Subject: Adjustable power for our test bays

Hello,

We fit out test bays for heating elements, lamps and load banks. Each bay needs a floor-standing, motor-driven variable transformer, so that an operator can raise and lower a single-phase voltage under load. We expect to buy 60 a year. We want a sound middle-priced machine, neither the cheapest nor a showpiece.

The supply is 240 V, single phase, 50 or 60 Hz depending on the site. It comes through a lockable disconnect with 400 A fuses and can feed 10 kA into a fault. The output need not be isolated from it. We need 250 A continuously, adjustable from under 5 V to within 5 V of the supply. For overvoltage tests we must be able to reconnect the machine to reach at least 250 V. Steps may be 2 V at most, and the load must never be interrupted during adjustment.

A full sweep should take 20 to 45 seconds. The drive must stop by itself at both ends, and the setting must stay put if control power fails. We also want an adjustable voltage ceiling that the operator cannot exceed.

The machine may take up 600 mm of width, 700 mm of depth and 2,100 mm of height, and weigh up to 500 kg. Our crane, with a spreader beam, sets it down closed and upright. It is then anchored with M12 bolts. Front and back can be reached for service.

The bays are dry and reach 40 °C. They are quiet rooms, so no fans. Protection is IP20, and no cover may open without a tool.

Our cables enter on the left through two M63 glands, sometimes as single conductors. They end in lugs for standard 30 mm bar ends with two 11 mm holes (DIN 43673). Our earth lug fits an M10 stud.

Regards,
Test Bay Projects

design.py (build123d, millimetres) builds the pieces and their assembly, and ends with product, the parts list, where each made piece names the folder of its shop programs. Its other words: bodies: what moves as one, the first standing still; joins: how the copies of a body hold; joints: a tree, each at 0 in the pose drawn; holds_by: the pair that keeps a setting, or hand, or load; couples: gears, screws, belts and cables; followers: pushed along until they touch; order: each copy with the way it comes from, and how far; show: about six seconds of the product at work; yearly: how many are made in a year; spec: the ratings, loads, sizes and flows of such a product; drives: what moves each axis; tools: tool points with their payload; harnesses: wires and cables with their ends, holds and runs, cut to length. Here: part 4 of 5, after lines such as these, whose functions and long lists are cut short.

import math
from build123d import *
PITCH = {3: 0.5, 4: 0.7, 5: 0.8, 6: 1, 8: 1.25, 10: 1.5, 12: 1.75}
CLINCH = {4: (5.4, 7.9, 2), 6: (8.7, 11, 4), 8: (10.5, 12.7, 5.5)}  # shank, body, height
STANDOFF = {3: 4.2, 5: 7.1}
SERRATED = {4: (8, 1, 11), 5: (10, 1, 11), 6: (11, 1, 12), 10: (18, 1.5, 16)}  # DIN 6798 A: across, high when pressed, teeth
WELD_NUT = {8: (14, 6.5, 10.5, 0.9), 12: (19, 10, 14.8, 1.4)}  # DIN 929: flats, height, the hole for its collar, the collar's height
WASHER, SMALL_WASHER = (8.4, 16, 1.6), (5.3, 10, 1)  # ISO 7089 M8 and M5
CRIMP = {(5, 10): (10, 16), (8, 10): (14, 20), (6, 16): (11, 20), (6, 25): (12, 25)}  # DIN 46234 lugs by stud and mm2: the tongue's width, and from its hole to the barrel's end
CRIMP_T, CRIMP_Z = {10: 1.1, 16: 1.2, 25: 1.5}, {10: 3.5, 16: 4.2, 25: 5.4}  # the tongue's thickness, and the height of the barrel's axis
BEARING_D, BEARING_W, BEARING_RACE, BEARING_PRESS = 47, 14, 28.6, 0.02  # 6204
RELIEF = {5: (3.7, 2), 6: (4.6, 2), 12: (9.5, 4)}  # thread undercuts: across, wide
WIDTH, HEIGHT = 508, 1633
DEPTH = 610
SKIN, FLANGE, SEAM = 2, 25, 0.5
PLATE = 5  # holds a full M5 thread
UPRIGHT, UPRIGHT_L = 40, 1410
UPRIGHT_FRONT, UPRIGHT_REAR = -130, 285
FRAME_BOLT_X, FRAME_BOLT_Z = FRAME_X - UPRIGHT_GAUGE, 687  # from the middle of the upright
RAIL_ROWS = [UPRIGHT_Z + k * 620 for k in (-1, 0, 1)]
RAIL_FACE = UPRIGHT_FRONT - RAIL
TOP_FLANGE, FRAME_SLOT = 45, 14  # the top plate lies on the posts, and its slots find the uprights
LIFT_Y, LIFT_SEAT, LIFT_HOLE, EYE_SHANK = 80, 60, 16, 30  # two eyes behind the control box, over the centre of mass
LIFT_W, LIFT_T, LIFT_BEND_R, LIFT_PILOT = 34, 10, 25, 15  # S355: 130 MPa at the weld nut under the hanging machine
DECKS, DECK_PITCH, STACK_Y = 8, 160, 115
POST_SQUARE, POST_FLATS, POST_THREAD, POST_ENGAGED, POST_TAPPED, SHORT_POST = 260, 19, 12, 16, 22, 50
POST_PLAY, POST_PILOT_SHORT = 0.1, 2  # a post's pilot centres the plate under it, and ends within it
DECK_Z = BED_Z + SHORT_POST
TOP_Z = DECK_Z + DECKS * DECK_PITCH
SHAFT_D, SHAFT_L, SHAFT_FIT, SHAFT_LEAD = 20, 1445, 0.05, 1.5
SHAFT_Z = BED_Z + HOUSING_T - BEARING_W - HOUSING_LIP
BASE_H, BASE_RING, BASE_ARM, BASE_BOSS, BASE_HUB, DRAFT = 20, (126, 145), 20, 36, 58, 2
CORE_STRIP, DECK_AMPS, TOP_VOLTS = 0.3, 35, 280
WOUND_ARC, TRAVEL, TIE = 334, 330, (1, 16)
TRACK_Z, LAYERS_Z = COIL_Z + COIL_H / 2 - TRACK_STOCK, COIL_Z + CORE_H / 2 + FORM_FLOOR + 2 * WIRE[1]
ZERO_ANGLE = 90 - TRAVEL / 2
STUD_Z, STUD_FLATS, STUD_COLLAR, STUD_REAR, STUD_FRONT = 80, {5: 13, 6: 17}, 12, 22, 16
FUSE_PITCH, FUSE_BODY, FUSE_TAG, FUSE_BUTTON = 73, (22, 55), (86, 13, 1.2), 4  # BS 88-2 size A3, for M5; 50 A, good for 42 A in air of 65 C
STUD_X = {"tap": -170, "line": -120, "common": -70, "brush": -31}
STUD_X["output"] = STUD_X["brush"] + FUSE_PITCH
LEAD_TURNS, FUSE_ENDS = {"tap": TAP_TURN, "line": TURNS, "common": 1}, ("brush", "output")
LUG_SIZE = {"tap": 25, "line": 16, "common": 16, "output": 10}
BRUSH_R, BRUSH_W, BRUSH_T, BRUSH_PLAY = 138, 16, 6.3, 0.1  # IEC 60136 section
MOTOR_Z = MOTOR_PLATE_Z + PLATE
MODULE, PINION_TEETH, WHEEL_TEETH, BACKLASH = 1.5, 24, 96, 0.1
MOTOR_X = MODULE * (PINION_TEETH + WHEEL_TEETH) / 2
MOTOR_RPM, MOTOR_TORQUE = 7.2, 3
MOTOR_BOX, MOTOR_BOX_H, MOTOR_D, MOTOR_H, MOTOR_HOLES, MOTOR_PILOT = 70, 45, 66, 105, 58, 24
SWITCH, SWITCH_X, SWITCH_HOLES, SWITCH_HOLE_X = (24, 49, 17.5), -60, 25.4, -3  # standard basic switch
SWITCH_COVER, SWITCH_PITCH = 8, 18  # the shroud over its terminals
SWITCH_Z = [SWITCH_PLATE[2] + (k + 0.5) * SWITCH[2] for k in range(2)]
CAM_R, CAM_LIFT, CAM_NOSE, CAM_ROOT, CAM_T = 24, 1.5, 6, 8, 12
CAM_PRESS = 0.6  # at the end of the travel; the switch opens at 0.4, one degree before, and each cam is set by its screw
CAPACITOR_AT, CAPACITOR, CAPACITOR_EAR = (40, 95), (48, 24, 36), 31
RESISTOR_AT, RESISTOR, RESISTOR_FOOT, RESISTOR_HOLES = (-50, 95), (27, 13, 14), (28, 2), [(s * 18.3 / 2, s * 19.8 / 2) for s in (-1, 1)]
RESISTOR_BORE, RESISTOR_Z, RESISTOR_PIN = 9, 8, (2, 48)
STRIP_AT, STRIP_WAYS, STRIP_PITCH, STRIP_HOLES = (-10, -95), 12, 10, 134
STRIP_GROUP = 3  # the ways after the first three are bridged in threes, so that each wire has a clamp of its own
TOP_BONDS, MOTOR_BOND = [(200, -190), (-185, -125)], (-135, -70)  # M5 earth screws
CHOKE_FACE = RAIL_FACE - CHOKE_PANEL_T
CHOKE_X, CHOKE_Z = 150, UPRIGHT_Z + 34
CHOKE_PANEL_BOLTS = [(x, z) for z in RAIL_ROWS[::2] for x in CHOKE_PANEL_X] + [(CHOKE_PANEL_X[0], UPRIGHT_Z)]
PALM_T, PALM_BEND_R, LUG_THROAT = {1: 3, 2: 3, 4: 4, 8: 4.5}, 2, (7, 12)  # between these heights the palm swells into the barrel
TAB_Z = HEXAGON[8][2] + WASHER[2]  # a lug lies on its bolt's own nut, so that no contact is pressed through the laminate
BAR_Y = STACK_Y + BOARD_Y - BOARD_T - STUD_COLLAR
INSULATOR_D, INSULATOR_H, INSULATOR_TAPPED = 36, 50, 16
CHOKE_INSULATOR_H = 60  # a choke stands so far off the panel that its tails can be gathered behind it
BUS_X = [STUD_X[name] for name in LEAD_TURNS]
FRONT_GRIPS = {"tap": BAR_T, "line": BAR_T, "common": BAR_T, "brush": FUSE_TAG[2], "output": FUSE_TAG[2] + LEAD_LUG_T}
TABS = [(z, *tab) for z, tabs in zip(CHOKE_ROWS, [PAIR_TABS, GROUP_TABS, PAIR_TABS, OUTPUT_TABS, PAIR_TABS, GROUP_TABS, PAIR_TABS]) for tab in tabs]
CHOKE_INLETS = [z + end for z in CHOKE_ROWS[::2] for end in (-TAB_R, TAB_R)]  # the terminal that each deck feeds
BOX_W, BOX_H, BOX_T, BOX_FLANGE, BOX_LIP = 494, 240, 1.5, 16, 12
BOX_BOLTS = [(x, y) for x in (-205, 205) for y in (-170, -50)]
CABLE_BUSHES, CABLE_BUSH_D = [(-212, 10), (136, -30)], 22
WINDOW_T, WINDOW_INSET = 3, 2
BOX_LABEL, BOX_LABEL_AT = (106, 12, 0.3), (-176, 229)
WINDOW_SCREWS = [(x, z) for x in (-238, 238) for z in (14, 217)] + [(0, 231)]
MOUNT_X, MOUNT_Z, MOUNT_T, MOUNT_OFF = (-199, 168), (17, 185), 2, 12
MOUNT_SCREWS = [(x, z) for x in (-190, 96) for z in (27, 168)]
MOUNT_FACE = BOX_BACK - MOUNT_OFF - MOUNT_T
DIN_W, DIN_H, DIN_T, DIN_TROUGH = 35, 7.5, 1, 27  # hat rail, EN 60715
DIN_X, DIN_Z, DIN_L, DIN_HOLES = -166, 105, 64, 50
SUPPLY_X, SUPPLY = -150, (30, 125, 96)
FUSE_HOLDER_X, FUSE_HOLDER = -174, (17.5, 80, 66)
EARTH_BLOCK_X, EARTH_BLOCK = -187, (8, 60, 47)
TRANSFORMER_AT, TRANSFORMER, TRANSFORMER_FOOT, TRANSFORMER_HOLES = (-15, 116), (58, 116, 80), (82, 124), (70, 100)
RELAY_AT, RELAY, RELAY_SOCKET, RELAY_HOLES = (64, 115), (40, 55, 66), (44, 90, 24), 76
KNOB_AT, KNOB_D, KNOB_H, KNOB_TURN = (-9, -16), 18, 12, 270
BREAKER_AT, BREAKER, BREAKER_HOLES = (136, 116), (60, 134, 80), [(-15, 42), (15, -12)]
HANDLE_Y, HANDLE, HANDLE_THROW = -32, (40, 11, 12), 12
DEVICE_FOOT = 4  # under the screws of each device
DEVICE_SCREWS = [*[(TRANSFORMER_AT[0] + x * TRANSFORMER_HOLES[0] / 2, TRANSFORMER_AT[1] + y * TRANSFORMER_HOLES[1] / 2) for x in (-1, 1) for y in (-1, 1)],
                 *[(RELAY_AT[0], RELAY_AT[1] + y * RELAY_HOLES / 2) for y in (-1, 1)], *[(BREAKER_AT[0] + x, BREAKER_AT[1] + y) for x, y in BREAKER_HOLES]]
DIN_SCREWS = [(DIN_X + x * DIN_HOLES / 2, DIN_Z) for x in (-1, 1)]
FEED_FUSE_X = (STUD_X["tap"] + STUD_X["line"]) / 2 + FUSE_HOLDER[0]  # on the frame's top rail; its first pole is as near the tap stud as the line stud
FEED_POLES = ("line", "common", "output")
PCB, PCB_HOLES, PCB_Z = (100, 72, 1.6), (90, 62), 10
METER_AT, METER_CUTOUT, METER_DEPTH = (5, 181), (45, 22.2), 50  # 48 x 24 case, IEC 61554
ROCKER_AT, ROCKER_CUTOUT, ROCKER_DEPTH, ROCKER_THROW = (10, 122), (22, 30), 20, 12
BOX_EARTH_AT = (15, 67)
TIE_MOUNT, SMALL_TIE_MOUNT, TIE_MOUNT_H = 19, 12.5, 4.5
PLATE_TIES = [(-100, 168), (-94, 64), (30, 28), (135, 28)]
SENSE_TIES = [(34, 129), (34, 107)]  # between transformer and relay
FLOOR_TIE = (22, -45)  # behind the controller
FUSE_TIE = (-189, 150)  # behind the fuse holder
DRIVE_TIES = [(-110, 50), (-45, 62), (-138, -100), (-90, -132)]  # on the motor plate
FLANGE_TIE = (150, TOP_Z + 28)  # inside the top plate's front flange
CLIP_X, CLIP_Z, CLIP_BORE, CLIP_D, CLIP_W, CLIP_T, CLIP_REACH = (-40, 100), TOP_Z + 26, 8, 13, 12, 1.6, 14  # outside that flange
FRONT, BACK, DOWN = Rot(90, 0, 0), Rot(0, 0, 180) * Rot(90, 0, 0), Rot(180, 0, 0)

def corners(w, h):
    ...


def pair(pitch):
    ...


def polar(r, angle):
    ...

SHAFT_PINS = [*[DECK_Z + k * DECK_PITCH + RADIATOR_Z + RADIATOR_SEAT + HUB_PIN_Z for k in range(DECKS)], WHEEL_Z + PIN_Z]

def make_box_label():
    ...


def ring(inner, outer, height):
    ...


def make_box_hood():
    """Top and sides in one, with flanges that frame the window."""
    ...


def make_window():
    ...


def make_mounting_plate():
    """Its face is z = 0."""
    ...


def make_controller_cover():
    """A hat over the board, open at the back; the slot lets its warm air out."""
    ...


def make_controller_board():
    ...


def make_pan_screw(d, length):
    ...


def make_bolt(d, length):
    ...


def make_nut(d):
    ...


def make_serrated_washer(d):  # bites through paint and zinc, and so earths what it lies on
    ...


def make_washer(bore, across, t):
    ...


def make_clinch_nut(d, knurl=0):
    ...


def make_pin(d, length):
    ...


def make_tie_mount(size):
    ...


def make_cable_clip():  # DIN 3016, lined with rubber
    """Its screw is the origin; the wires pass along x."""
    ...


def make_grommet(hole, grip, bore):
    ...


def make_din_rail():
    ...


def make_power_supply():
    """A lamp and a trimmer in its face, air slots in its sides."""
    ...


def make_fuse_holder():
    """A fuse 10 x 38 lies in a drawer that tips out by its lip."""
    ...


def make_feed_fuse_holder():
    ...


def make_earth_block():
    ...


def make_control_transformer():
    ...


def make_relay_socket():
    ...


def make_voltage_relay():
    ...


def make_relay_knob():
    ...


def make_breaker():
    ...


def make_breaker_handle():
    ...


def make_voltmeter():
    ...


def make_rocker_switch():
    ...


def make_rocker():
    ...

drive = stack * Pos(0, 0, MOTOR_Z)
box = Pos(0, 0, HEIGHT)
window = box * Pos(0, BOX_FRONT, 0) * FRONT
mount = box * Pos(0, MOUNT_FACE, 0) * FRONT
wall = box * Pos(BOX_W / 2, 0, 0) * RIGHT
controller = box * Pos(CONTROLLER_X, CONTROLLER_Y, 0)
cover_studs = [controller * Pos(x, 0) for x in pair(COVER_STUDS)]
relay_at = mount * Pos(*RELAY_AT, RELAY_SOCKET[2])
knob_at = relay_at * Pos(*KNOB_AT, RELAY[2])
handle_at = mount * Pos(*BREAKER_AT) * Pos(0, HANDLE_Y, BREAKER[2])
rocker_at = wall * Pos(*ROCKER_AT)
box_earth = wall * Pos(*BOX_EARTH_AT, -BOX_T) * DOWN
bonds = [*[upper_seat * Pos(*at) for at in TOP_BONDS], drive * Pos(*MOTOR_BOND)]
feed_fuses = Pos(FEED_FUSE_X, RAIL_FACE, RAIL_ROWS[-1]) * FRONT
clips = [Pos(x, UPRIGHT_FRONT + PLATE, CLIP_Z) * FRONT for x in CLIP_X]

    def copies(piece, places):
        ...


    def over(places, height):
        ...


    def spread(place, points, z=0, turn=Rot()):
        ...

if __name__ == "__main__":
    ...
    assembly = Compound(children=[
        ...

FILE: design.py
        box * make_box_hood(),  # Box hood-1
        *copies(make_bolt(6, 12), spread(box, BOX_BOLTS, BOX_T)),  # Box bolt
        *copies(make_grommet(CABLE_BUSH_D, BOX_T + SKIN, 16), spread(box, CABLE_BUSHES, BOX_T)),  # Cable grommet
        window * make_window(),  # Window-1
        window * Pos(*BOX_LABEL_AT, WINDOW_T) * make_box_label(),  # Box label-1
        *copies(make_clinch_nut(4), spread(window, WINDOW_SCREWS, -BOX_T, DOWN)),  # Window nut
        *copies(make_pan_screw(4, 10), spread(window, WINDOW_SCREWS, WINDOW_T)),  # Window screw
        *copies(ring(5 / 2, STANDOFF[5] / 2, MOUNT_OFF), spread(mount, MOUNT_SCREWS, -MOUNT_T - MOUNT_OFF)),  # Plate standoff
        mount * make_mounting_plate(),  # Mounting plate-1
        *copies(make_clinch_nut(4), spread(mount, DIN_SCREWS + DEVICE_SCREWS, -MOUNT_T, DOWN)),  # Device nut
        *copies(make_pan_screw(5, 10), spread(mount, MOUNT_SCREWS)),  # Plate screw
        *copies(make_din_rail(), [mount * Pos(DIN_X, DIN_Z), feed_fuses]),  # DIN rail
        *copies(make_pan_screw(4, 6), spread(mount, DIN_SCREWS, DIN_T) + spread(feed_fuses, [(x, 0) for x in pair(DIN_HOLES)], DIN_T)),  # DIN rail screw
        feed_fuses * make_feed_fuse_holder(),  # Feed fuse holder-1
        mount * Pos(SUPPLY_X, DIN_Z) * make_power_supply(),  # Power supply-1
        mount * Pos(FUSE_HOLDER_X, DIN_Z) * make_fuse_holder(),  # Fuse holder-1
        mount * Pos(EARTH_BLOCK_X, DIN_Z) * make_earth_block(),  # Earth block-1
        mount * Pos(*TRANSFORMER_AT) * make_control_transformer(),  # Control transformer-1
        mount * Pos(*RELAY_AT) * make_relay_socket(),  # Relay socket-1
        relay_at * make_voltage_relay(),  # Voltage relay-1
        knob_at * make_relay_knob(),  # Relay knob-1
        mount * Pos(*BREAKER_AT) * make_breaker(),  # Breaker-1
        handle_at * make_breaker_handle(),  # Breaker handle-1
        *copies(make_pan_screw(4, 10), spread(mount, DEVICE_SCREWS, DEVICE_FOOT)),  # Device screw
        *copies(ring(3 / 2, STANDOFF[3] / 2, PCB_Z), spread(controller, corners(*PCB_HOLES))),  # Controller standoff
        controller * Pos(0, 0, PCB_Z) * make_controller_board(),  # Controller board-1
        *copies(make_pan_screw(3, 6), spread(controller, corners(*PCB_HOLES), PCB_Z + PCB[2])),  # Controller screw
        controller * Pos(0, 0, BOX_T) * make_controller_cover(),  # Controller cover-1
        *copies(make_pin(4, 10), cover_studs),  # Cover stud
        *copies(make_serrated_washer(4), over(cover_studs, 2 * BOX_T)),  # Cover washer
        *copies(make_nut(4), over(cover_studs, 2 * BOX_T + SERRATED[4][1])),  # Cover nut
        wall * Pos(*METER_AT) * make_voltmeter(),  # Voltmeter-1
        rocker_at * make_rocker_switch(),  # Rocker switch-1
        rocker_at * make_rocker(),  # Rocker-1
        wall * Pos(*BOX_EARTH_AT) * DOWN * make_pin(5, 16),  # Box earth stud-1
        box_earth * make_serrated_washer(5),  # Box earth washer-1

        box_earth * Pos(0, 0, SERRATED[5][1] + SMALL_WASHER[2]) * make_nut(5),  # Box earth nut-1
        *copies(make_tie_mount(TIE_MOUNT), spread(mount, PLATE_TIES) + [drive * Pos(*at) * Rot(0, 0, a) for at, a in zip(DRIVE_TIES, (90, 0, 0, 0))]
                + [Pos(FLANGE_TIE[0], UPRIGHT_FRONT + 2 * PLATE, FLANGE_TIE[1]) * BACK * Rot(0, 0, 90), mount * Pos(*FUSE_TIE) * Rot(0, 0, 90)]),  # Tie mount
        *copies(make_tie_mount(SMALL_TIE_MOUNT), spread(mount, SENSE_TIES, 0, Rot(0, 0, 90)) + spread(box, [FLOOR_TIE], BOX_T, Rot(0, 0, 90))),  # Small tie mount
        *copies(make_cable_clip(), clips),  # Cable clip
        *copies(make_pan_screw(5, 16), over(clips, CLIP_T)),  # Clip screw
        *copies(make_nut(5), [at * DOWN for at in over(clips, -PLATE)]),  # Clip nut
        *copies(make_serrated_washer(5), bonds),  # Bond washer
        *copies(make_washer(*SMALL_WASHER), over([*bonds, box_earth], SERRATED[5][1])),  # Lug washer
        *copies(make_pan_screw(5, 10), over(bonds, SERRATED[5][1] + SMALL_WASHER[2])),  # Bond screw
    ])


# ================================================================ product
ABOVE, BELOW, AHEAD, BEHIND, FROM_LEFT, FROM_RIGHT = [0, 0, 1], [0, 0, -1], [0, -1, 0], [0, 1, 0], [-1, 0, 0], [1, 0, 0]
GREY = "#bcc1bd paint"
CHOKE_WINDINGS = ["Pair choke winding-1", "Group choke winding-1", "Pair choke winding-2", "Output choke winding-1", "Pair choke winding-3", "Group choke winding-2", "Pair choke winding-4"]
TAIL_LUGS = {1: "Inlet tail lug", 2: "Pair tail lug", 4: "Group tail lug", 8: "Output tail lug"}


def some(name, count=1, lot=0):
    """The names of count copies; lot counts such sets from 0."""
    return [f"{name}-{lot * count + k + 1}" for k in range(count)]


def put(names, way=None, travel=40):
    return {"put": [names] if isinstance(names, str) else names} | ({"from": way, "travel": travel} if way else {})


def group(name, steps, way, travel):
    return [{"group": name, "steps": steps}, put("@" + name, way, travel)]


def made(material, finish, *names, **more):
    return {name: {"folder": name.lower().replace(" ", "_"), "material": material, "finish": finish, **more} for name in names}


def bought(what, *names, **more):
    return {name: {"bought": what, **more} for name in names}


def unit(what, **parts):
    return {name.replace("_", " "): {"bought": what, "finish": finish, "grams": grams} for name, (finish, grams) in parts.items()}


def thread(male, d, z0, z1):
    return {"male": male, "d": d, "pitch": PITCH[d], "from": [0, 0, z0], "to": [0, 0, z1]}


def insulator(name, height, grams):
    return bought(f"BMC standoff insulator 1000 V, {height} high, M8 inserts", name, finish="#a8352b plastic", material="BMC", grams=grams,
                  threads=[thread(False, 8, 0, INSULATOR_TAPPED), thread(False, 8, height, height - INSULATOR_TAPPED)])


def post_threads(length, grip):
    return [thread(True, POST_THREAD, POST_PILOT_SHORT - grip - RELIEF[POST_THREAD][1], -grip - POST_ENGAGED), thread(False, POST_THREAD, length, length - POST_TAPPED)]


def deck_steps(k):
    """One deck and its rotor are built aside. The shaft stands in the lowest deck; the others come down over it, and each rotor is pinned while it lies open."""
    its = lambda name, count=1: some(name, count, k)
    coil = [put(its("Core")), put(its("End form", 2)[0], ABOVE), put(its("End form", 2)[1], BELOW), {"put": its("Winding"), "in_place": "wound"},
            {"put": its("Track bed"), "in_place": "poured"}, put(its("Coil pad"), BELOW), put(its("Winding lug", 2) + its("Tap lug"), ABOVE)]
    clamp = [put(its("Coil clamp")), put(its("Strap bush", 2), BELOW)]
    collector = [put(its("Collector spring")), put(its("Collector contact", 2), ABOVE)]
    board = [put(its("Terminal board")), put(its("Terminal stud", 3) + its("Fuse stud", 2), AHEAD),
             put(its("Stud nut", 3) + some("Stud nut", 2, 3 * DECKS // 2 + k), BEHIND), put(its("Deck fuse"), AHEAD)]
    deck = [put(its("Deck base")), put(its("Deck bush"), ABOVE), *group(f"coil {k + 1}", coil, ABOVE, 100), put(its("Coil cushion"), ABOVE),
            *group(f"clamp {k + 1}", clamp, ABOVE, 40), put(its("Clamp screw", 3), ABOVE), *group(f"collector {k + 1}", collector, ABOVE, 40),
            put(its("Output strap"), ABOVE), put(its("Strap washer", 2), ABOVE), put(its("Strap screw", 2), ABOVE),
            *group(f"board {k + 1}", board, AHEAD, 40), put(its("Board screw", 2), AHEAD),
            put(its("Lead washer", 4), BEHIND, 11), put(its("Lead nut", 4), BEHIND, 9)]
    rotor = [put(its("Radiator")), put(its("Rotor hub"), ABOVE), put(its("Hub washer", 3), ABOVE), put(its("Hub screw", 3), ABOVE),
             put(its("Collector ring"), BELOW), put(its("Ring washer", 3), ABOVE), put(its("Ring screw", 3), ABOVE), put(its("Brush holder"), BELOW), put(its("Holder screw", 2), BELOW)]
    brushes = [put(its("Brush shunt")), *[put(brush, BELOW, 20) for brush in its("Brush", 2)], {"put": its("Shunt cement", 2), "in_place": "poured"}]
    shaft = [] if k else [put("Shaft-1", ABOVE, 220), put("Collar set screw-1", FROM_RIGHT)]
    lift = SHAFT_Z + SHAFT_L + 10 - DECK_Z - k * DECK_PITCH
    return [*group(f"deck {k + 1}", deck, ABOVE, lift), put(its("Post", 4), ABOVE, 140), *shaft, *group(f"rotor {k + 1}", rotor, ABOVE, lift), put(its("Shaft pin"), BEHIND, 60),
            *group(f"brushes {k + 1}", brushes, ABOVE, 50), put(its("Shunt washer"), ABOVE), put(its("Shunt screw"), ABOVE),
            put(its("Brush spring"), ABOVE), put(its("Leaf washer", 2), ABOVE), put(its("Leaf screw", 2), ABOVE)]


def bus_steps(k):
    """A bar takes its nuts on the bench, and is let down behind the rails."""
    return [{"group": f"bus {k + 1}", "steps": [put(some("Bus bar", 1, k)), put(some("Bar nut", 2, k), BEHIND)]},
            {"put": [f"@bus {k + 1}"], "path": [[0, -24, 0], [0, 0, UPRIGHT_L]]}]


def stud_steps(*names):
    return [put([deck_stud(k, name, piece) for k in range(DECKS) for name in names], AHEAD, 18) for piece in ("washer", "nut")]


def tail_lugs(k):
    strips = [tab[2] for tab in TABS]
    return [f"{TAIL_LUGS[strips[n]]}-{strips[:n + 1].count(strips[n])}" for n in range(3 * k, 3 * k + 3)]


def choke_steps(k):
    front, rear = some("Choke cup", 2, k)
    winding = [put(some("Choke core", 1, k)), put(front, AHEAD), put(rear, BEHIND), {"put": [CHOKE_WINDINGS[k]], "in_place": "wound"}, put(tail_lugs(k), BEHIND)]
    return group(f"choke {k + 1}", winding, AHEAD, 80)


def side_steps(k, name, way):
    nuts = some("Side nut", 14, k)
    steps = [put(name), put(nuts[:6], BEHIND, 10), put(nuts[6:12], AHEAD, 10), put(nuts[12:], BELOW, 10)]
    if way == FROM_LEFT:
        steps += [put(some("Gland plate nut", 4), FROM_RIGHT), put("Gland plate-1", way),
                  put(some("Gland plate washer", 4), way), put(some("Gland plate screw", 4), way), put(some("Blanking plug", 2), way)]
    return [*group(f"side {k + 1}", steps, way, 80), put(some("Side washer", 6, k), way), put(some("Side screw", 6, k), way)]


# Supplies and what they feed:
#   240 V, 327 A from the site's fused disconnect: feeder bars, line and common bus bars, the ends of each winding.
#     For 0 to 280 V the supply goes to the tap terminal instead of the line terminal, and the control's line wire to the tap bar.
#   0 to 240 or 280 V, 280 A out: brushes, straps, 50 A fuses, output leads, chokes, links, output bar.
#     The fuses clear a short circuit in a deck's output, but don't guard against lasting overload.
#   240 V, 6 A from the top deck's studs through 10 A feed fuses and the breaker: transformer, power supply, voltage relay and voltmeter;
#     the third poles take the output voltage to relay, meter and the board's measuring transformer.
#   120 V, 0.6 A from the transformer through the 1 A fuse and the voltage relay's changeover contact: the board's relays, limit switches,
#     gear motor, capacitor and resistor; X2 is earthed. Over its limit the voltage relay cuts the board off and runs the brushes down.
#   24 V, 1.2 A from the class II power supply: rocker switch, the board's relay coils and 5 V processor.
#   The breaker stops the motor; the decks stay live until the site's disconnect is opened.
def end(copy, by, at, out, pitch=None, row=FROM_RIGHT):
    return {"on": copy, "by": by, "at": list(at), "out": list(out)} | ({"pitch": pitch, "row": row} if pitch else {})


def lug(copy, size, at, out, axis, **more):
    return end(copy, f"ring M{size}", at, out) | {"row": axis, **more}


def tie(k, at, along, mount="Tie mount"):
    return {"tie": f"{mount}-{k}", "at": at, "along": along}


def fork(at, along):
    return {"at": at, "along": along}


def on_plate(x, height, off=10):
    return [x, MOUNT_FACE - off, HEIGHT + height]


def on_drive(x, y, z=8):
    return [x, STACK_Y + y, MOTOR_Z + z]


def deck_stud(k, name, piece="stud"):
    kind, names = ("Fuse", FUSE_ENDS) if name in FUSE_ENDS else ("Terminal", list(LEAD_TURNS))
    return some(f"{kind} {piece}", len(names), k)[names.index(name)]


def output_lead(k):
    """From a deck's fuse to its choke."""
    size = LUG_SIZE["output"]
    x, y, z = STUD_X["output"], BAR_Y - FUSE_TAG[2] - CRIMP_Z[size], DECK_Z + k * DECK_PITCH + STUD_Z - CRIMP[5, size][1]
    inlet = [CHOKE_X - CRIMP[8, size][1], CHOKE_FACE - TAB_Z - PALM_T[1] - CRIMP_Z[size], CHOKE_INLETS[k]]
    return {"name": f"Deck {k + 1} output lead", "after": deck_stud(k, "output", "nut"),
            "ends": {"a": lug(deck_stud(k, "output"), 5, [x, y, z], BELOW, AHEAD, drawn=f"Output lug-{k + 1}"),
                     "b": lug(some("Tab bolt", 6, k // 2)[k % 2], 8, inlet, FROM_LEFT, AHEAD, drawn=f"Choke lug-{k + 1}")},
            "runs": [{"via": ["a", (196, 180)[k % 2], [x, -125, z - 22], [46, -170, z - 12], [85, -190, inlet[2] - 3], "b"], "dressed": True}],
            "wires": [[f"OUT{k + 1}", "a.1", "b.1", f"{size} mm2 silicone red", DECK_AMPS]]}


def motor_wiring():
    """Strip: 1 raise, 2 lower and 3 common from the box; 4 to 6 raise and 7 to 9 lower behind the limit switches; 10 to 12 between resistor and capacitor."""
    x, y = STRIP_AT
    back = SWITCH_X - SWITCH[0] / 2 - SWITCH_COVER
    thin = lambda net, a, b, colour: [net, a, b, f"0.75 mm2 {colour}", 0.2]
    return {"name": "Motor wiring", "after": "Bond screw-1",
            "ends": {"strip": end("Terminal strip-1", "ferrule", on_drive(x, y + 11), BEHIND, STRIP_PITCH),
                     "motor": end("Gear motor case-1", "lead", on_drive(MOTOR_X, -MOTOR_D / 2, 60), AHEAD, 3),
                     **{name: end(f"Limit switch-{k + 1}", "screw", on_drive(back, 0, SWITCH_Z[k]), FROM_LEFT, SWITCH_PITCH, BEHIND) for k, name in enumerate(("zero", "full"))},
                     "ra": end("Motor resistor-1", "solder", on_drive(RESISTOR_AT[0] - RESISTOR_PIN[1] / 2, RESISTOR_AT[1], RESISTOR_Z), FROM_LEFT),
                     "rb": end("Motor resistor-1", "solder", on_drive(RESISTOR_AT[0] + RESISTOR_PIN[1] / 2, RESISTOR_AT[1], RESISTOR_Z), FROM_RIGHT),
                     "cap": end("Motor capacitor-1", "lead", on_drive(CAPACITOR_AT[0] - CAPACITOR[0] / 2, CAPACITOR_AT[1], 26), FROM_LEFT, 6, BEHIND)},
            "holds": {"a": fork(on_drive(-110, -30, 20), BEHIND), "t": tie(5, on_drive(*DRIVE_TIES[0], 7), BEHIND), "u": tie(6, on_drive(*DRIVE_TIES[1], 7), FROM_RIGHT)},
            "runs": [["strip", 120, on_drive(-50, -52, 12), "a"], ["strip", 150, on_drive(30, -55, 35), on_drive(70, -60, 58), "motor"], ["a", 46, "zero"], ["a", 48, "full"], ["a", 85, "t"],
                     ["t", 65, "ra"], ["t", 80, "u", 80, "cap"], ["u", 80, "rb"]],
            "wires": [thin("RAISE", "strip.1", "full.1", "red"), thin("LOWER", "strip.2", "zero.1", "black"),
                      thin("M_RAISE", "full.2", "strip.4", "orange"), thin("M_LOWER", "zero.2", "strip.7", "violet"),
                      thin("M_RAISE", "strip.5", "motor.1", "red"), thin("M_LOWER", "strip.8", "motor.2", "black"), thin("X2", "strip.3", "motor.3", "white"),
                      thin("M_RAISE", "strip.6", "ra.1", "orange"), thin("SHIFT", "rb.1", "strip.10", "yellow"), thin("SHIFT", "strip.12", "cap.2", "black"), thin("M_LOWER", "cap.1", "strip.9", "black")]}


def motor_bond():
    return {"name": "Motor plate bond", "after": "Bond screw-1",
            "ends": {"frame": lug("Bond screw-2", 5, on_drive(*TOP_BONDS[1], -PLATE - SHORT_POST), BEHIND, ABOVE), "plate": lug("Bond screw-3", 5, on_drive(*MOTOR_BOND, 0), FROM_LEFT, ABOVE)},
            "runs": [["frame", 100, "plate"]], "wires": [["PE", "frame.1", "plate.1", "2.5 mm2 green-yellow"]]}


FEED_WIRES = [("L", "1.5 mm2 600 V orange", 0.6), ("N", "1.5 mm2 600 V white", 0.6), (f"OUT{DECKS}", "1.5 mm2 600 V orange", 0.1)]


def feed_fuse(pole, way, pitch=None):
    """The upper or lower terminal of a feed fuse; the poles count from the middle one."""
    return end("Feed fuse holder-1", "ferrule", [FEED_FUSE_X + pole * FUSE_HOLDER[0], RAIL_FACE - 35, RAIL_ROWS[-1] + way[2] * FUSE_HOLDER[1] / 2], way, pitch)


def control_tap(n, length):
    """From a stud of the top deck to its feed fuse: one short wire in a sleeve of its own, in free air."""
    k, name, (net, wire, amps) = DECKS - 1, FEED_POLES[n], FEED_WIRES[n]
    stud, fuse = [STUD_X[name], BAR_Y - FRONT_GRIPS[name], DECK_Z + k * DECK_PITCH + STUD_Z], feed_fuse(n - 1, BELOW)
    size, out, loop = (5, [0.7, 0, -0.7], [[stud[0] + 26, stud[1] - 18, stud[2] - 28]]) if name in FUSE_ENDS else (6, BELOW, [])
    return {"name": f"Control {name} tap", "after": "Feed fuse holder-1", "ends": {"stud": lug(deck_stud(k, name), size, stud, out, AHEAD), "fuse": fuse},
            "runs": [{"via": ["stud", length, *loop, [(stud[0] + fuse["at"][0]) / 2, RAIL_FACE + 10, stud[2] - 40], "fuse"], "cover": "sleeve", "dressed": True}],
            "wires": [[net, "stud.1", "fuse.1", wire, amps]]}


def control_feed():
    """From the feed fuses and the frame up into the control box, in front of the top plate."""
    gx, gy = CABLE_BUSHES[1]
    clip = lambda k: {"by": f"Cable clip-{k + 1}", "at": [CLIP_X[k], UPRIGHT_FRONT + PLATE - CLIP_D / 2, CLIP_Z + CLIP_REACH], "along": FROM_RIGHT}
    return {"name": "Control feed", "after": "Cable grommet-1",
            "ends": {"fuses": feed_fuse(0, ABOVE, FUSE_HOLDER[0]),
                     "frame": lug("Bond screw-1", 5, on_drive(*TOP_BONDS[0], -PLATE - SHORT_POST), FROM_LEFT, ABOVE),
                     "breaker": end("Breaker-1", "ferrule", on_plate(BREAKER_AT[0], BREAKER_AT[1] - BREAKER[1] / 2, 50), BELOW, BREAKER[0] / 3),
                     "box": lug("Box earth stud-1", 5, [BOX_W / 2 - BOX_T, BOX_EARTH_AT[0], HEIGHT + BOX_EARTH_AT[1]], AHEAD, FROM_LEFT)},
            "holds": {"s": clip(0), "t": clip(1), "u": tie(9, [FLANGE_TIE[0], UPRIGHT_FRONT + 2 * PLATE + 9, FLANGE_TIE[1]], ABOVE),
                      "c": fork([gx, gy - 8, HEIGHT - 85], ABOVE), "d": fork([gx, gy, HEIGHT + 10], ABOVE)},
            "runs": [{"via": ["fuses", 130, "s", 141, "t", 145, [132, -118, TOP_Z + TOP_FLANGE + 22], "c", 100, "d"], "cover": "sleeve"}, ["frame", 75, "u", 122, "c"], ["d", 38, "breaker"], ["d", 145, "box"]],
            "wires": [*[[f"{net}_FUSED", f"fuses.{n}", f"breaker.{n}", wire, amps] for n, (net, wire, amps) in enumerate(FEED_WIRES, 1)], ["PE", "frame.1", "box.1", "2.5 mm2 green-yellow"]]}


def control_supply():
    """Along the top of the mounting plate, from unit to unit, and down between transformer and relay to the board."""
    top = lambda copy, at, size, off, pitch: end(copy, "ferrule", on_plate(at[0], at[1] + size[1] / 2, off), ABOVE, pitch)
    chain = lambda net, colour, amps, *pins: [[net, a, b, f"0.75 mm2 {colour}", amps] for a, b in zip(pins, pins[1:])]
    return {"name": "Control supply", "after": "Controller screw-1",
            "ends": {"breaker": top("Breaker-1", BREAKER_AT, BREAKER, 50, BREAKER[0] / 3), "relay": top("Relay socket-1", RELAY_AT, RELAY_SOCKET, 12, 13),
                     "primary": top("Control transformer-1", TRANSFORMER_AT, TRANSFORMER, 14, 10), "supply": top("Power supply-1", (SUPPLY_X, DIN_Z), SUPPLY, 20, 8),
                     "meter": end("Voltmeter-1", "ferrule", [BOX_W / 2 - METER_DEPTH, METER_AT[0], HEIGHT + METER_AT[1]], FROM_LEFT, 8, BEHIND),
                     "J4": {"board": "Controller board-1", "ref": "J4", "out": BEHIND}},
            "holds": {"t": tie(1, on_plate(*PLATE_TIES[0], 7), FROM_LEFT), "a": fork(on_plate(46, 194, 12), FROM_LEFT),
                      **{name: tie(k + 1, on_plate(*SENSE_TIES[k], 7), BELOW, "Small tie mount") for k, name in enumerate("uv")},
                      "w": tie(3, [*FLOOR_TIE, HEIGHT + BOX_T + 7], AHEAD, "Small tie mount")},
            "runs": [["breaker", 75, "meter"], ["breaker", 110, "relay"], ["relay", 37, "a", 75, "primary"], ["primary", 105, on_plate(-50, 192), "t", 65, on_plate(-128, 180), "supply"],
                     ["a", 77, on_plate(33, 180), "u", 22, "v", 138, on_plate(34, 55, 18), "w", 48, "J4"]],
            "wires": [*chain("L1", "black", 0.6, "meter.1", "breaker.1", "relay.1", "primary.1", "supply.1"), *chain("N1", "black", 0.6, "meter.2", "breaker.2", "relay.2", "J4.3", "primary.2", "supply.2"),
                      *chain("SENSE", "red", 0.1, "meter.3", "breaker.3", "relay.3", "J4.1")]}


def control_wiring():
    """Along the foot of the mounting plate, and down to the motor plate; two wires in one clamp share a twin ferrule."""
    foot = lambda copy, at, size, off, pitch=None: end(copy, "ferrule", on_plate(at[0], at[1] - size[1] / 2, off), BELOW, pitch)
    thin = lambda net, a, b, colour: [net, a, b, f"0.75 mm2 {colour}", 0.2]
    gx, gy = CABLE_BUSHES[0]
    return {"name": "Control wiring", "after": "Cable grommet-1",
            "ends": {**{ref: {"board": "Controller board-1", "ref": ref, "out": BEHIND} for ref in ("J1", "J2", "J3")},
                     "secondary": foot("Control transformer-1", TRANSFORMER_AT, TRANSFORMER, 30, 10), "supply": foot("Power supply-1", (SUPPLY_X, DIN_Z), SUPPLY, 60, 8),
                     "fuse in": foot("Fuse holder-1", (FUSE_HOLDER_X, DIN_Z), FUSE_HOLDER, 35), "earth": foot("Earth block-1", (EARTH_BLOCK_X, DIN_Z), EARTH_BLOCK, 25),
                     "fuse out": end("Fuse holder-1", "ferrule", on_plate(FUSE_HOLDER_X, DIN_Z + FUSE_HOLDER[1] / 2, 35), ABOVE),
                     "bond": end("Earth block-1", "ferrule", on_plate(EARTH_BLOCK_X, DIN_Z + EARTH_BLOCK[1] / 2, 25), ABOVE),
                     "relay": foot("Relay socket-1", RELAY_AT, RELAY_SOCKET, 14, 13),
                     "rocker": end("Rocker switch-1", "spade 4.8", [BOX_W / 2 - ROCKER_DEPTH, ROCKER_AT[0], HEIGHT + ROCKER_AT[1]], FROM_LEFT, 10, ABOVE),
                     "box": lug("Box earth stud-1", 5, [BOX_W / 2 - BOX_T, BOX_EARTH_AT[0], HEIGHT + BOX_EARTH_AT[1]], BELOW, FROM_LEFT),
                     "strip": end("Terminal strip-1", "ferrule", on_drive(STRIP_AT[0] - (STRIP_WAYS - STRIP_GROUP) * STRIP_PITCH / 2, STRIP_AT[1] - 11), AHEAD, STRIP_PITCH)},
            "holds": {**{f"t{k}": tie(k, on_plate(*PLATE_TIES[k - 1], 9), FROM_RIGHT) for k in (2, 3, 4)},
                      **{f"t{k}": tie(k, on_drive(*DRIVE_TIES[k - 5], 7), FROM_RIGHT) for k in (7, 8)}, "r": tie(10, on_plate(*FUSE_TIE, 6), ABOVE),
                      "a": fork(on_plate(-195, 30, 20), FROM_RIGHT), "b": fork(on_plate(-135, 30), FROM_RIGHT), "c": fork(on_plate(-40, 30, 14), FROM_RIGHT),
                      "d": fork(on_plate(90, 40, 14), FROM_RIGHT), "e": tie(1, [LIFT_W / 2 - FRAME_BOLT_X + 4, gy, HEIGHT - 38], BELOW, "Lifting strap")},
            "runs": [["a", 65, "b", 58, "t2", 70, "c", 75, "t3", 65, "d", 50, "t4"], ["t4", 145, "rocker"], ["t4", 130, "box"], ["d", 40, "relay"],
                     ["c", 42, "secondary"], ["c", 118, "J1"], ["c", 118, "J2"], ["c", 128, "J3"], ["b", 65, "supply"], ["b", 65, "fuse in"], ["a", 43, "earth"],
                     ["a", 135, on_plate(-198, 105, 12), "r", 70, "fuse out"], ["r", 62, "bond"], ["a", 80, [gx, gy, HEIGHT], "e", 130, "t7", 65, "t8", 47, "strip"]],
            "wires": [thin("X1", "secondary.1", "fuse in.1", "red"), thin("X1_FUSED", "fuse out.1", "relay.2", "red"), thin("X2", "secondary.2", "strip.3", "white"),
                      thin("X1_OK", "relay.1", "J3.2", "yellow"), thin("RAISE", "J3.1", "strip.1", "red"), thin("LOWER", "J3.3", "relay.3", "yellow"), thin("LOWER", "relay.3", "strip.2", "black"),
                      thin("+24V", "supply.1", "J1.1", "brown"), thin("GND", "supply.2", "J1.2", "black"),
                      thin("+24V", "J2.3", "rocker.2", "brown"), thin("DOWN", "rocker.1", "J2.1", "black"), thin("UP", "rocker.3", "J2.2", "yellow"),
                      ["PE", "box.1", "earth.1", "1.5 mm2 green-yellow"], ["X2>PE", "secondary.2", "bond.1", "0.75 mm2 green-yellow"]]}


product = {
    "name": "Floor-standing motorized variable transformer",
    "yearly": 60,
    "pieces": {
        **made("steel DC01", GREY, "Left panel", "Right panel", "Front panel", "Rear panel", "Cap", "Floor screen", "Box hood", "Box tray"),
        **made("mild steel S235", GREY, "Foot", "Bed plate", "Upright", "Rail"),
        **made("structural steel S355", GREY, "Lifting strap"),
        **made("mild steel S235", "zinc steel", "Top plate", "Motor plate", "Switch plate"),
        **made("aluminium 5052-H32", "aluminium", "Gland plate"),
        **made("aluminium 5052-H32", "white paint", "Badge", "Rating plate", "Notice plate", "Box label"),
        **made("free-cutting steel 11SMnPb30", "zinc steel", "Post", threads=post_threads(DECK_PITCH - BASE_H, BASE_H)),
        **made("free-cutting steel 11SMnPb30", "zinc steel", "Short post", threads=post_threads(SHORT_POST, PLATE)),
        **made("free-cutting steel 11SMnPb30", "zinc steel", "End stop"),
        **made("free-cutting steel 11SMnPb30", "blackened steel", "Shaft collar"),
        **made("aluminium A356", "aluminium", "Deck base", "Radiator"),
        **made("acetal (POM)", "white plastic", "Limit cam"),
        **made("GPO-3 laminate", "#a8352b plastic", "Coil pad", "Coil clamp", "Choke panel", "Choke disc"),
        **made("phenolic laminate", "#5b3a22 plastic", "Terminal board", "Deck bush", "Rotor hub", "Insulating housing", "Choke sleeve"),
        **made("bakelite", "black plastic", "End form", "Choke cup"),
        **made("cast epoxy", "#3a2a1c plastic", "Track bed"),
        **made("cast epoxy", "#a9a9a4 plastic", "Shunt cement"),
        **made("silicone", "#b5482f rubber", "Coil cushion", "Choke cushion"),
        **made("grain-oriented electrical steel", "steel", "Core", "Choke core"),
        **made("copper winding", "copper", "Winding", "Pair choke winding", "Group choke winding", "Output choke winding"),
        **made("phosphor bronze", "tin", "Collector spring", flexible=True),
        **made("stainless spring steel 301", "steel", "Brush spring", flexible=True),
        **made("copper ETP", "tin", "Output strap", "Short link", "Long link", "Bus bar", "Feeder bar", "Output bar"),
        **made("brass C360", "tin", "Terminal stud", "Fuse stud", "Strap bush"),
        **made("brass C360", "silver", "Collector ring"),
        **made("brass C360", "tin", "Brush holder"),
        **made("graphite", "graphite", "Brush"),
        **made("steel C45", "steel", "Shaft"),
        **made("steel C45", "blackened steel", "Gear wheel", "Pinion"),
        **made("aluminium 6061-T6", "aluminium", "Bearing housing"),
        **made("PC", "clear", "Window"),
        **made("galvanised steel DX51D", "zinc steel", "Mounting plate", "Gear guard"),
        **made("steel DC01", "white paint", "Controller cover"),
        **made("FR4", "green", "Controller board"),
        **bought("ISO7045 M6x12", "Panel screw", "Cap screw", "Gland plate screw"),
        **bought("ISO7045 M6x20", "Board screw"),
        **bought("ISO7045 M6x30", "Clamp screw"),
        **bought("ISO7045 M5x16", "Strap screw", "Clip screw"),
        **bought("ISO7045 M5x10", "Side screw", "Plate screw", "Bond screw"),
        **bought("ISO7045 M4x10", "Window screw", "Device screw"),
        **bought("ISO7045 M4x8", "Strip screw"),
        **bought("ISO7045 M4x6", "DIN rail screw"),
        **bought("ISO7045 M3x6", "Resistor screw", "Controller screw"),
        **bought("ISO4762 M5x12", "Housing screw", "Slot screw"),
        **bought("ISO4762 M5x16", "Stop screw", "Hub screw", "Ring screw"),
        **bought("ISO4762 M5x50", "Motor screw"),
        **bought("ISO4762 M4x40", "Switch screw"),
        **bought("ISO4026 M6x12", "Cam set screw"),
        **bought("ISO4026 M5x8", "Collar set screw", "Pinion set screw"),
        **bought("ISO4017 M12x20", "Post bolt"),
        **bought("ISO4017 M10x45", "Earth stud"),
        **bought("ISO4017 M10x35", "Frame bolt"),
        **bought("ISO4017 M8x70", "Choke bolt"),
        **bought("ISO4017 M8x45", "Rail bolt"),
        **bought("ISO4017 M8x35", "Insulator bolt"),
        **bought("ISO4017 M8x40", "Tab bolt"),
        **bought("ISO4017 M8x20", "Bar bolt", "Choke foot bolt"),
        **bought("ISO4017 M6x12", "Box bolt"),
        **bought("ISO4017 M5x12", "Shunt screw"),
        **bought("ISO4017 M5x10", "Guard bolt"),
        **bought("ISO4017 M4x10", "Holder screw", "Leaf screw"),
        **bought("ISO4032 M10", "Earth nut", "Frame nut"),
        **bought("ISO4032 M8", "Seat nut", "Tab nut"),
        **bought("ISO4032 M6", "Stud nut", "Lead nut", "Terminal nut", finish="brass"),
        **bought("ISO4032 M5", "Fuse nut", finish="brass"),
        **bought("ISO4032 M5", "Box earth nut", "Clip nut"),
        **bought("ISO4032 M4", "Cover nut"),
        **bought("CLINCH M6", "Screen nut", "Side nut", "Gland plate nut", "Box nut"),
        **bought("CLINCH M4", "Window nut", "Device nut"),
        **bought("self-clinching nut M8", "Bar nut", finish="zinc steel", material="steel", grams=4, threads=[thread(False, 8, 0, CLINCH[8][2])]),
        **bought("STANDOFF M5x12", "Plate standoff"),
        **bought("STANDOFF M3x10", "Controller standoff"),
        **bought("STUD M5x16", "Box earth stud"),
        **bought("STUD M4x10", "Cover stud"),
        **bought("ISO7089 M8", "Rail washer", "Disc washer", "Panel washer", "Seat washer"),
        **bought("ISO7089 M5", "Lug washer", "Slot washer"),
        **bought("spring pin ISO 8752 6 x 40", "Shaft pin", finish="blackened steel", material="spring steel", grams=5),
        **bought("spring pin ISO 8752 8 x 30", "Stop pin", finish="blackened steel", material="spring steel", grams=7),
        **bought("BEARING 6204", "Bearing outer ring", "Bearing inner ring"),
        **bought("flanged sintered bronze bush 20 x 24 x 8", "Guide bush", finish="bronze", material="sintered bronze", grams=11),
        **bought("silver-graphite contact button 12 x 4, 90% silver, tinned back", "Collector contact", finish="silver", material="silver graphite", grams=3.2),
        **bought("twin brush flexible, copper rope 2 x 2.5 mm2 with tinned flag M5", "Brush shunt", finish="copper", material="copper ETP", grams=12),
        **bought("rubber-lined P-clip DIN 3016 8 x 12", "Cable clip", finish="zinc steel", material="steel", grams=6),
        **bought("conical washer DIN 6796 size 4", "Leaf washer", finish="zinc steel", material="steel", grams=0.4),
        **bought("conical washer DIN 6796 size 5", "Strap washer", "Hub washer", "Ring washer", "Shunt washer", "Fuse washer", finish="zinc steel", material="steel", grams=0.7),
        **bought("conical washer DIN 6796 size 6", "Lead washer", "Terminal washer", finish="zinc steel", material="steel", grams=1.4),
        **bought("conical washer DIN 6796 size 8", "Tab washer", "Bar washer", finish="zinc steel", material="steel", grams=3.1),
        **bought("serrated lock washer DIN 6798 A 4.3", "Cover washer", finish="zinc steel", material="spring steel", grams=0.2),
        **bought("serrated lock washer DIN 6798 A 5.3", "Side washer", "Box earth washer", "Bond washer", finish="zinc steel", material="spring steel", grams=0.3),
        **bought("serrated lock washer DIN 6798 A 6.4", "Panel lock washer", "Cap washer", "Gland plate washer", finish="zinc steel", material="spring steel", grams=0.4),
        **bought("serrated lock washer DIN 6798 A 10.5", "Earth washer", "Frame washer", finish="zinc steel", material="spring steel", grams=1.3),
        **bought("crimp lug DIN 46234 5-10", "Output lug", finish="tin", material="copper ETP", grams=2.2),
        **bought("crimp lug DIN 46234 6-16", "Winding lug", finish="tin", material="copper ETP", grams=3.8),
        **bought("crimp lug DIN 46234 6-25", "Tap lug", finish="tin", material="copper ETP", grams=6.9),
        **bought("crimp lug DIN 46234 8-10", "Choke lug", finish="tin", material="copper ETP", grams=2.8),
        **bought("tubular crimp lug, angled 90 degrees, 16 mm2, M8", "Inlet tail lug", finish="tin", material="copper ETP", grams=19),
        **bought("tubular crimp lug, angled 90 degrees, 25 mm2, M8", "Pair tail lug", finish="tin", material="copper ETP", grams=23),
        **bought("tubular crimp lug, angled 90 degrees, 50 mm2, M8", "Group tail lug", finish="tin", material="copper ETP", grams=46),
        **bought("tubular crimp lug, angled 90 degrees, 95 mm2, M8", "Output tail lug", finish="tin", material="copper ETP", grams=82),
        **bought("weld nut DIN 929 M12", "Weld nut", finish=GREY, material="mild steel S235", grams=15, threads=[thread(False, POST_THREAD, -WELD_NUT[POST_THREAD][3], WELD_NUT[POST_THREAD][1])]),
        **bought("weld nut DIN 929 M8", "Rail nut", finish=GREY, material="mild steel S235", grams=5, threads=[thread(False, 8, -WELD_NUT[8][3], WELD_NUT[8][1])]),
        **bought("lifting eye bolt DIN 580 M12, long shank 30", "Eye bolt", finish="zinc steel", material="steel", grams=190, threads=[thread(True, POST_THREAD, 0, -EYE_SHANK)]),
        **insulator("Insulator", INSULATOR_H, 90),
        **insulator("Choke insulator", CHOKE_INSULATOR_H, 105),
        **bought("snap-in blanking plug for a hole of 63", "Blanking plug", finish="grey plastic", material="PA6", grams=10),
        **bought("snap-in cable grommet 22 x 16", "Cable grommet", finish="black plastic", material="PA6", grams=2),
        **bought("adhesive cable tie mount 19 x 19", "Tie mount", finish="white plastic", material="PA6", grams=0.8),
        **bought("adhesive cable tie mount 12.5 x 12.5", "Small tie mount", finish="white plastic", material="PA6", grams=0.4),
        **unit("bolted-tag fuse BS 88-2 A3 gG 500 V 50 A with indicator", Deck_fuse=("white plastic", 60)),
        **unit("reversible synchronous planetary gear motor 120 V 15 W 7.2 rpm 3 N m", Gear_motor_case=("black paint", 1500), Gear_motor_shaft=("steel", 35)),
        **unit("roller plunger limit switch 250 V 15 A", Limit_switch=("black plastic", 45), Limit_plunger=("steel", 12)),
        **unit("motor run capacitor 4.2 uF 250 V", Motor_capacitor=("black plastic", 45)),
        **unit("aluminium-clad resistor 200 ohm 25 W", Resistor_case=("gold", 11), Motor_resistor=("black plastic", 5)),
        **unit("terminal strip 12-way 300 V 20 A with three 3-way bridges", Terminal_strip=("white plastic", 100)),
        **bought("DIN rail 35 x 7.5, 64 long", "DIN rail", finish="zinc steel", material="steel", grams=22),
        **unit("rail power supply 240 V to 24 V 30 W", Power_supply=("#3f4045 plastic", 300)),
        **unit("rail fuse holder with fuse 10x38 1 A", Fuse_holder=("#a9aa9f plastic", 60)),
        **unit("rail fuse holder 3-pole with fuses 10x38 gG 500 V 10 A", Feed_fuse_holder=("#a9aa9f plastic", 180)),
        **unit("rail earth terminal block 4 mm2", Earth_block=("#4c5a3a plastic", 25)),
        **unit("encapsulated control transformer 240 V to 120 V 75 VA", Control_transformer=("#3b3f40 plastic", 1900)),
        **unit("relay socket 8 pin 300 V 10 A", Relay_socket=("#8a8470 plastic", 60)),
        **unit("plug-in voltage relay 8 pin 240 V 2 W, range 30 to 300 V, acts within 0.3 s, changeover contact", Voltage_relay=("#f6efe2 plastic", 130), Relay_knob=("#46527a plastic", 3)),
        **unit("circuit breaker 3-pole 480 V 6 A 10 kA", Breaker=("#575355 plastic", 650), Breaker_handle=("#dcdcdc plastic", 6)),
        **unit("panel voltmeter 48 x 24, 0 to 300 V, supply 240 V 1 W", Voltmeter=("#5d5b53 plastic", 60)),
        **unit("momentary rocker switch (on)-off-(on) 250 V 10 A", Rocker_switch=("black plastic", 12), Rocker=("black plastic", 3)),
    },
    "bodies": {
        "frame": ["Bed plate-1"],
        # the brushes also slide in their holders as they wear
        "rotor": ["Shaft-1", "Gear wheel-1", "Stop pin-1", *some("Shaft pin", len(SHAFT_PINS)),
                  *[copy for name in ("Bearing inner ring", "Shaft collar", "Collar set screw", "Limit cam", "Cam set screw") for copy in some(name, 2)],
                  *[copy for name, count in (("Radiator", 1), ("Rotor hub", 1), ("Collector ring", 1), ("Hub washer", 3), ("Hub screw", 3), ("Ring washer", 3), ("Ring screw", 3),
                                             ("Brush holder", 1), ("Holder screw", 2), ("Brush", 2), ("Brush shunt", 1), ("Shunt cement", 2), ("Shunt washer", 1), ("Shunt screw", 1),
                                             ("Brush spring", 1), ("Leaf washer", 2), ("Leaf screw", 2)) for copy in some(name, count * DECKS)]],
        "pinion": ["Gear motor shaft-1", "Pinion-1", "Pinion set screw-1"],
        "zero plunger": ["Limit plunger-1"],
        "full plunger": ["Limit plunger-2"],
        "rocker": ["Rocker-1"],
        "breaker handle": ["Breaker handle-1"],
        "relay knob": ["Relay knob-1"],
    },
    "joins": [
        # the frame and the box are MIG welded in jigs
        *[[foot, other, "weld"] for foot in some("Foot", 2) for other in ("Floor screen-1", "Bed plate-1")],
        *[[upright, f"Foot-{k % 2 + 1}", "weld"] for k, upright in enumerate(some("Upright", 4))],
        *[[rail, upright, "weld"] for rail in some("Rail", 3) for upright in some("Upright", 2)],
        *[[nut, f"Rail-{RAIL_ROWS.index(z) + 1}", "weld"] for nut, (_, z) in zip(some("Rail nut", 5), CHOKE_PANEL_BOLTS)],
        *[[nut, "Bed plate-1", "weld"] for nut in some("Weld nut", 4)],
        *[[nut, strap, "weld"] for nut, strap in zip(some("Weld nut", 2, 2), some("Lifting strap", 2))],
        ["Box hood-1", "Box tray-1", "weld"],
        # self-clinching parts: the sheet flows into an undercut of the shank, which is drawn plain
        *[[nut, sheet, "press"] for sheet, nuts in (
            ("Floor screen-1", some("Screen nut", 2)), ("Left panel-1", some("Side nut", 14) + some("Gland plate nut", 4)), ("Right panel-1", some("Side nut", 14, 1)),
            *[(f"Bus bar-{k + 1}", some("Bar nut", 2, k)) for k in range(len(BUS_X))], ("Cap-1", some("Box nut", 4)), ("Box hood-1", some("Window nut", 5) + some("Box earth stud")),
            ("Box tray-1", some("Plate standoff", 4) + some("Controller standoff", 4) + some("Cover stud", 2)), ("Mounting plate-1", some("Device nut", 10))) for nut in nuts],
        *[[f"Deck bush-{k}", f"Deck base-{k}", "press"] for k in range(1, DECKS + 1)],
        *[[bush, f"Coil clamp-{k + 1}", "press"] for k in range(DECKS) for bush in some("Strap bush", 2, k)],
        ["Guide bush-1", "Motor plate-1", "press"],
        # conductive cement is run in round each rope, and baked
        *[[cement, other, "glue"] for k, cement in enumerate(some("Shunt cement", 2 * DECKS)) for other in (f"Brush-{k + 1}", f"Brush shunt-{k // 2 + 1}")],
        # the tails are stripped of enamel at their tips
        *[[crimp, f"Winding-{k + 1}", "crimp"] for k in range(DECKS) for crimp in some("Winding lug", 2, k) + some("Tap lug", 1, k)],
        *[[f"Track bed-{k}", f"Winding-{k}", "glue"] for k in range(1, DECKS + 1)],
        # baked varnish bonds core, end forms, winding and pad
        *[[f"Coil pad-{k}", f"Winding-{k}", "glue"] for k in range(1, DECKS + 1)],
        *[[form, f"{other}-{k + 1}", "glue"] for k in range(DECKS) for form in some("End form", 2, k) for other in ("Core", "Winding")],
        *[[cup, other, "glue"] for k, winding in enumerate(CHOKE_WINDINGS) for cup in some("Choke cup", 2, k) for other in (f"Choke core-{k + 1}", winding)],
        # soft solder, which leaves the spring its temper
        *[[contact, f"Collector spring-{k + 1}", "solder"] for k in range(DECKS) for contact in some("Collector contact", 2, k)],
        # all strips of a choke's end or tap are bared, and crimped cold into one lug, in a jig and before varnishing
        *[[crimp, winding, "crimp"] for k, winding in enumerate(CHOKE_WINDINGS) for crimp in tail_lugs(k)],
        # lightly pressed up to the housing's lip, where the collars keep them
        ["Bearing outer ring-1", "Insulating housing-1", "press"], ["Bearing outer ring-2", "Bearing housing-1", "press"],
        # a push fit on the ground shaft, located by the collars
        *[[inner, "Shaft-1", "press"] for inner in some("Bearing inner ring", 2)],
        *[[pin, other, "press"] for pin, hub in zip(some("Shaft pin", len(SHAFT_PINS)), [*some("Rotor hub", DECKS), "Gear wheel-1"]) for other in (hub, "Shaft-1")],
        ["Stop pin-1", "Gear wheel-1", "press"],
        ["Badge-1", "Cap-1", "glue"], ["Rating plate-1", "Front panel-1", "glue"], ["Notice plate-1", "Front panel-1", "glue"], ["Box label-1", "Window-1", "glue"],
        *[[plug, "Gland plate-1", "snap"] for plug in some("Blanking plug", 2)],
        *[[grommet, "Cap-1", "snap"] for grommet in some("Cable grommet", 2)],
        ["Voltmeter-1", "Box hood-1", "snap"], ["Rocker switch-1", "Box hood-1", "snap"],
        *[[device, "DIN rail-1", "snap"] for device in ("Power supply-1", "Fuse holder-1", "Earth block-1")], ["Feed fuse holder-1", "DIN rail-2", "snap"],
        ["Voltage relay-1", "Relay socket-1", "press"],  # its pins are plugged into sprung contacts
        *[[mount, plate, "glue"] for mount, plate in zip(some("Tie mount", 10), 4 * ["Mounting plate-1"] + 4 * ["Motor plate-1"] + ["Top plate-1", "Mounting plate-1"])],
        *[[mount, plate, "glue"] for mount, plate in zip(some("Small tie mount", 3), 2 * ["Mounting plate-1"] + ["Box tray-1"])],
    ],

    "joints": [
        # the limit switches open one degree inside each end of this range, and the end stop stands one degree outside
        {"name": "voltage", "type": "hinge", "on": "frame", "moves": "rotor", "at": [0, STACK_Y, TOP_Z + PLATE + BEARING_W / 2], "axis": ABOVE, "range": [0, TRAVEL]},
        {"name": "motor", "type": "hinge", "on": "frame", "moves": "pinion", "at": [MOTOR_X, STACK_Y, MOTOR_Z], "axis": ABOVE},
        {"name": "zero limit", "type": "slide", "on": "frame", "moves": "zero plunger", "at": [SWITCH_X + SWITCH[0] / 2, STACK_Y, MOTOR_Z + SWITCH_Z[0]], "axis": FROM_RIGHT, "range": [CAM_PRESS - CAM_LIFT, CAM_PRESS]},
        {"name": "full limit", "type": "slide", "on": "frame", "moves": "full plunger", "at": [SWITCH_X + SWITCH[0] / 2, STACK_Y, MOTOR_Z + SWITCH_Z[1]], "axis": FROM_RIGHT, "range": [-CAM_LIFT, 0]},
        {"name": "raise lower", "type": "hinge", "on": "frame", "moves": "rocker", "at": [BOX_W / 2, ROCKER_AT[0], HEIGHT + ROCKER_AT[1]], "axis": AHEAD, "range": [-ROCKER_THROW, ROCKER_THROW]},
        {"name": "breaker", "type": "slide", "on": "frame", "moves": "breaker handle", "at": [BREAKER_AT[0], MOUNT_FACE - BREAKER[2], HEIGHT + BREAKER_AT[1] + HANDLE_Y], "axis": ABOVE,
         "range": [-HANDLE_THROW, 0], "holds_by": ["Breaker-1", "Breaker handle-1"]},
        {"name": "voltage limit", "type": "hinge", "on": "frame", "moves": "relay knob", "at": [RELAY_AT[0] + KNOB_AT[0], MOUNT_FACE - RELAY_SOCKET[2] - RELAY[2], HEIGHT + RELAY_AT[1] + KNOB_AT[1]],
         "axis": BEHIND, "range": pair(KNOB_TURN), "holds_by": ["Voltage relay-1", "Relay knob-1"]},
    ],
    "couples": [{"follows": "motor", "drive": "voltage", "ratio": -WHEEL_TEETH / PINION_TEETH, "between": ["Pinion-1", "Gear wheel-1"]}],
    "followers": [{"joint": joint, "between": [f"Limit plunger-{k}", f"Limit cam-{k}"], "toward": 1} for k, joint in ((1, "zero limit"), (2, "full limit"))],
    "drives": [{"joint": "voltage", "by": ["Gear motor case-1", "Gear motor shaft-1"], "rated": 0.95 * MOTOR_TORQUE * WHEEL_TEETH / PINION_TEETH,
                "peak": MOTOR_TORQUE * WHEEL_TEETH / PINION_TEETH, "speed": 6 * MOTOR_RPM * PINION_TEETH / WHEEL_TEETH, "brake": False}],
    # the brushes are its working points; they carry current and no load
    "tools": [{"on": "Brush-1", "at": [polar(BRUSH_R - BRUSH_W / 2, ZERO_ANGLE)[0], STACK_Y + polar(BRUSH_R - BRUSH_W / 2, ZERO_ANGLE)[1], DECK_Z + TRACK_Z], "payload_kg": 0}],
    "order": [
        # frame
        put(some("Foot", 2)), {"group": "screen", "steps": [put("Floor screen-1"), put("Screen nut-1", BEHIND, 10), put("Screen nut-2", AHEAD, 10)]},
        {"put": ["@screen"], "path": [[0, 0, -1], [0, -DEPTH - 20, 0]]},
        *group("bed", [put("Bed plate-1"), put(some("Weld nut", 4), BELOW)], ABOVE, 60),
        put(some("Upright", 4), ABOVE), put(some("Rail", 3), AHEAD), put(some("Rail nut", 5), BEHIND),
        put("Earth stud-1", BEHIND, 50), *[put(f"{name}-{k}", AHEAD, 50) for k in (1, 2) for name in ("Earth washer", "Earth nut")],
        put(some("Insulator", 4), AHEAD), put(some("Insulator bolt", 4), BEHIND),
        # stack; set screws, and the screws of clamps, brush holders, housings, stop and motor, take thread locker
        *group("lower bearing", [put("Insulating housing-1"), put(["Bearing outer ring-1", "Bearing inner ring-1"], ABOVE)], ABOVE, 40),
        put(some("Housing screw", 4), ABOVE), put("Shaft collar-1", ABOVE), put(some("Short post", 4), ABOVE),
        *[step for k in range(DECKS) for step in deck_steps(k)],
        put("Shaft collar-2", ABOVE, 140), put("Collar set screw-2", FROM_RIGHT),  # set with a gauge over the posts, for 0.2 of end float
        *[step for k in range(len(BUS_X)) for step in bus_steps(k)], *stud_steps("tap", "line", "common", "brush"),
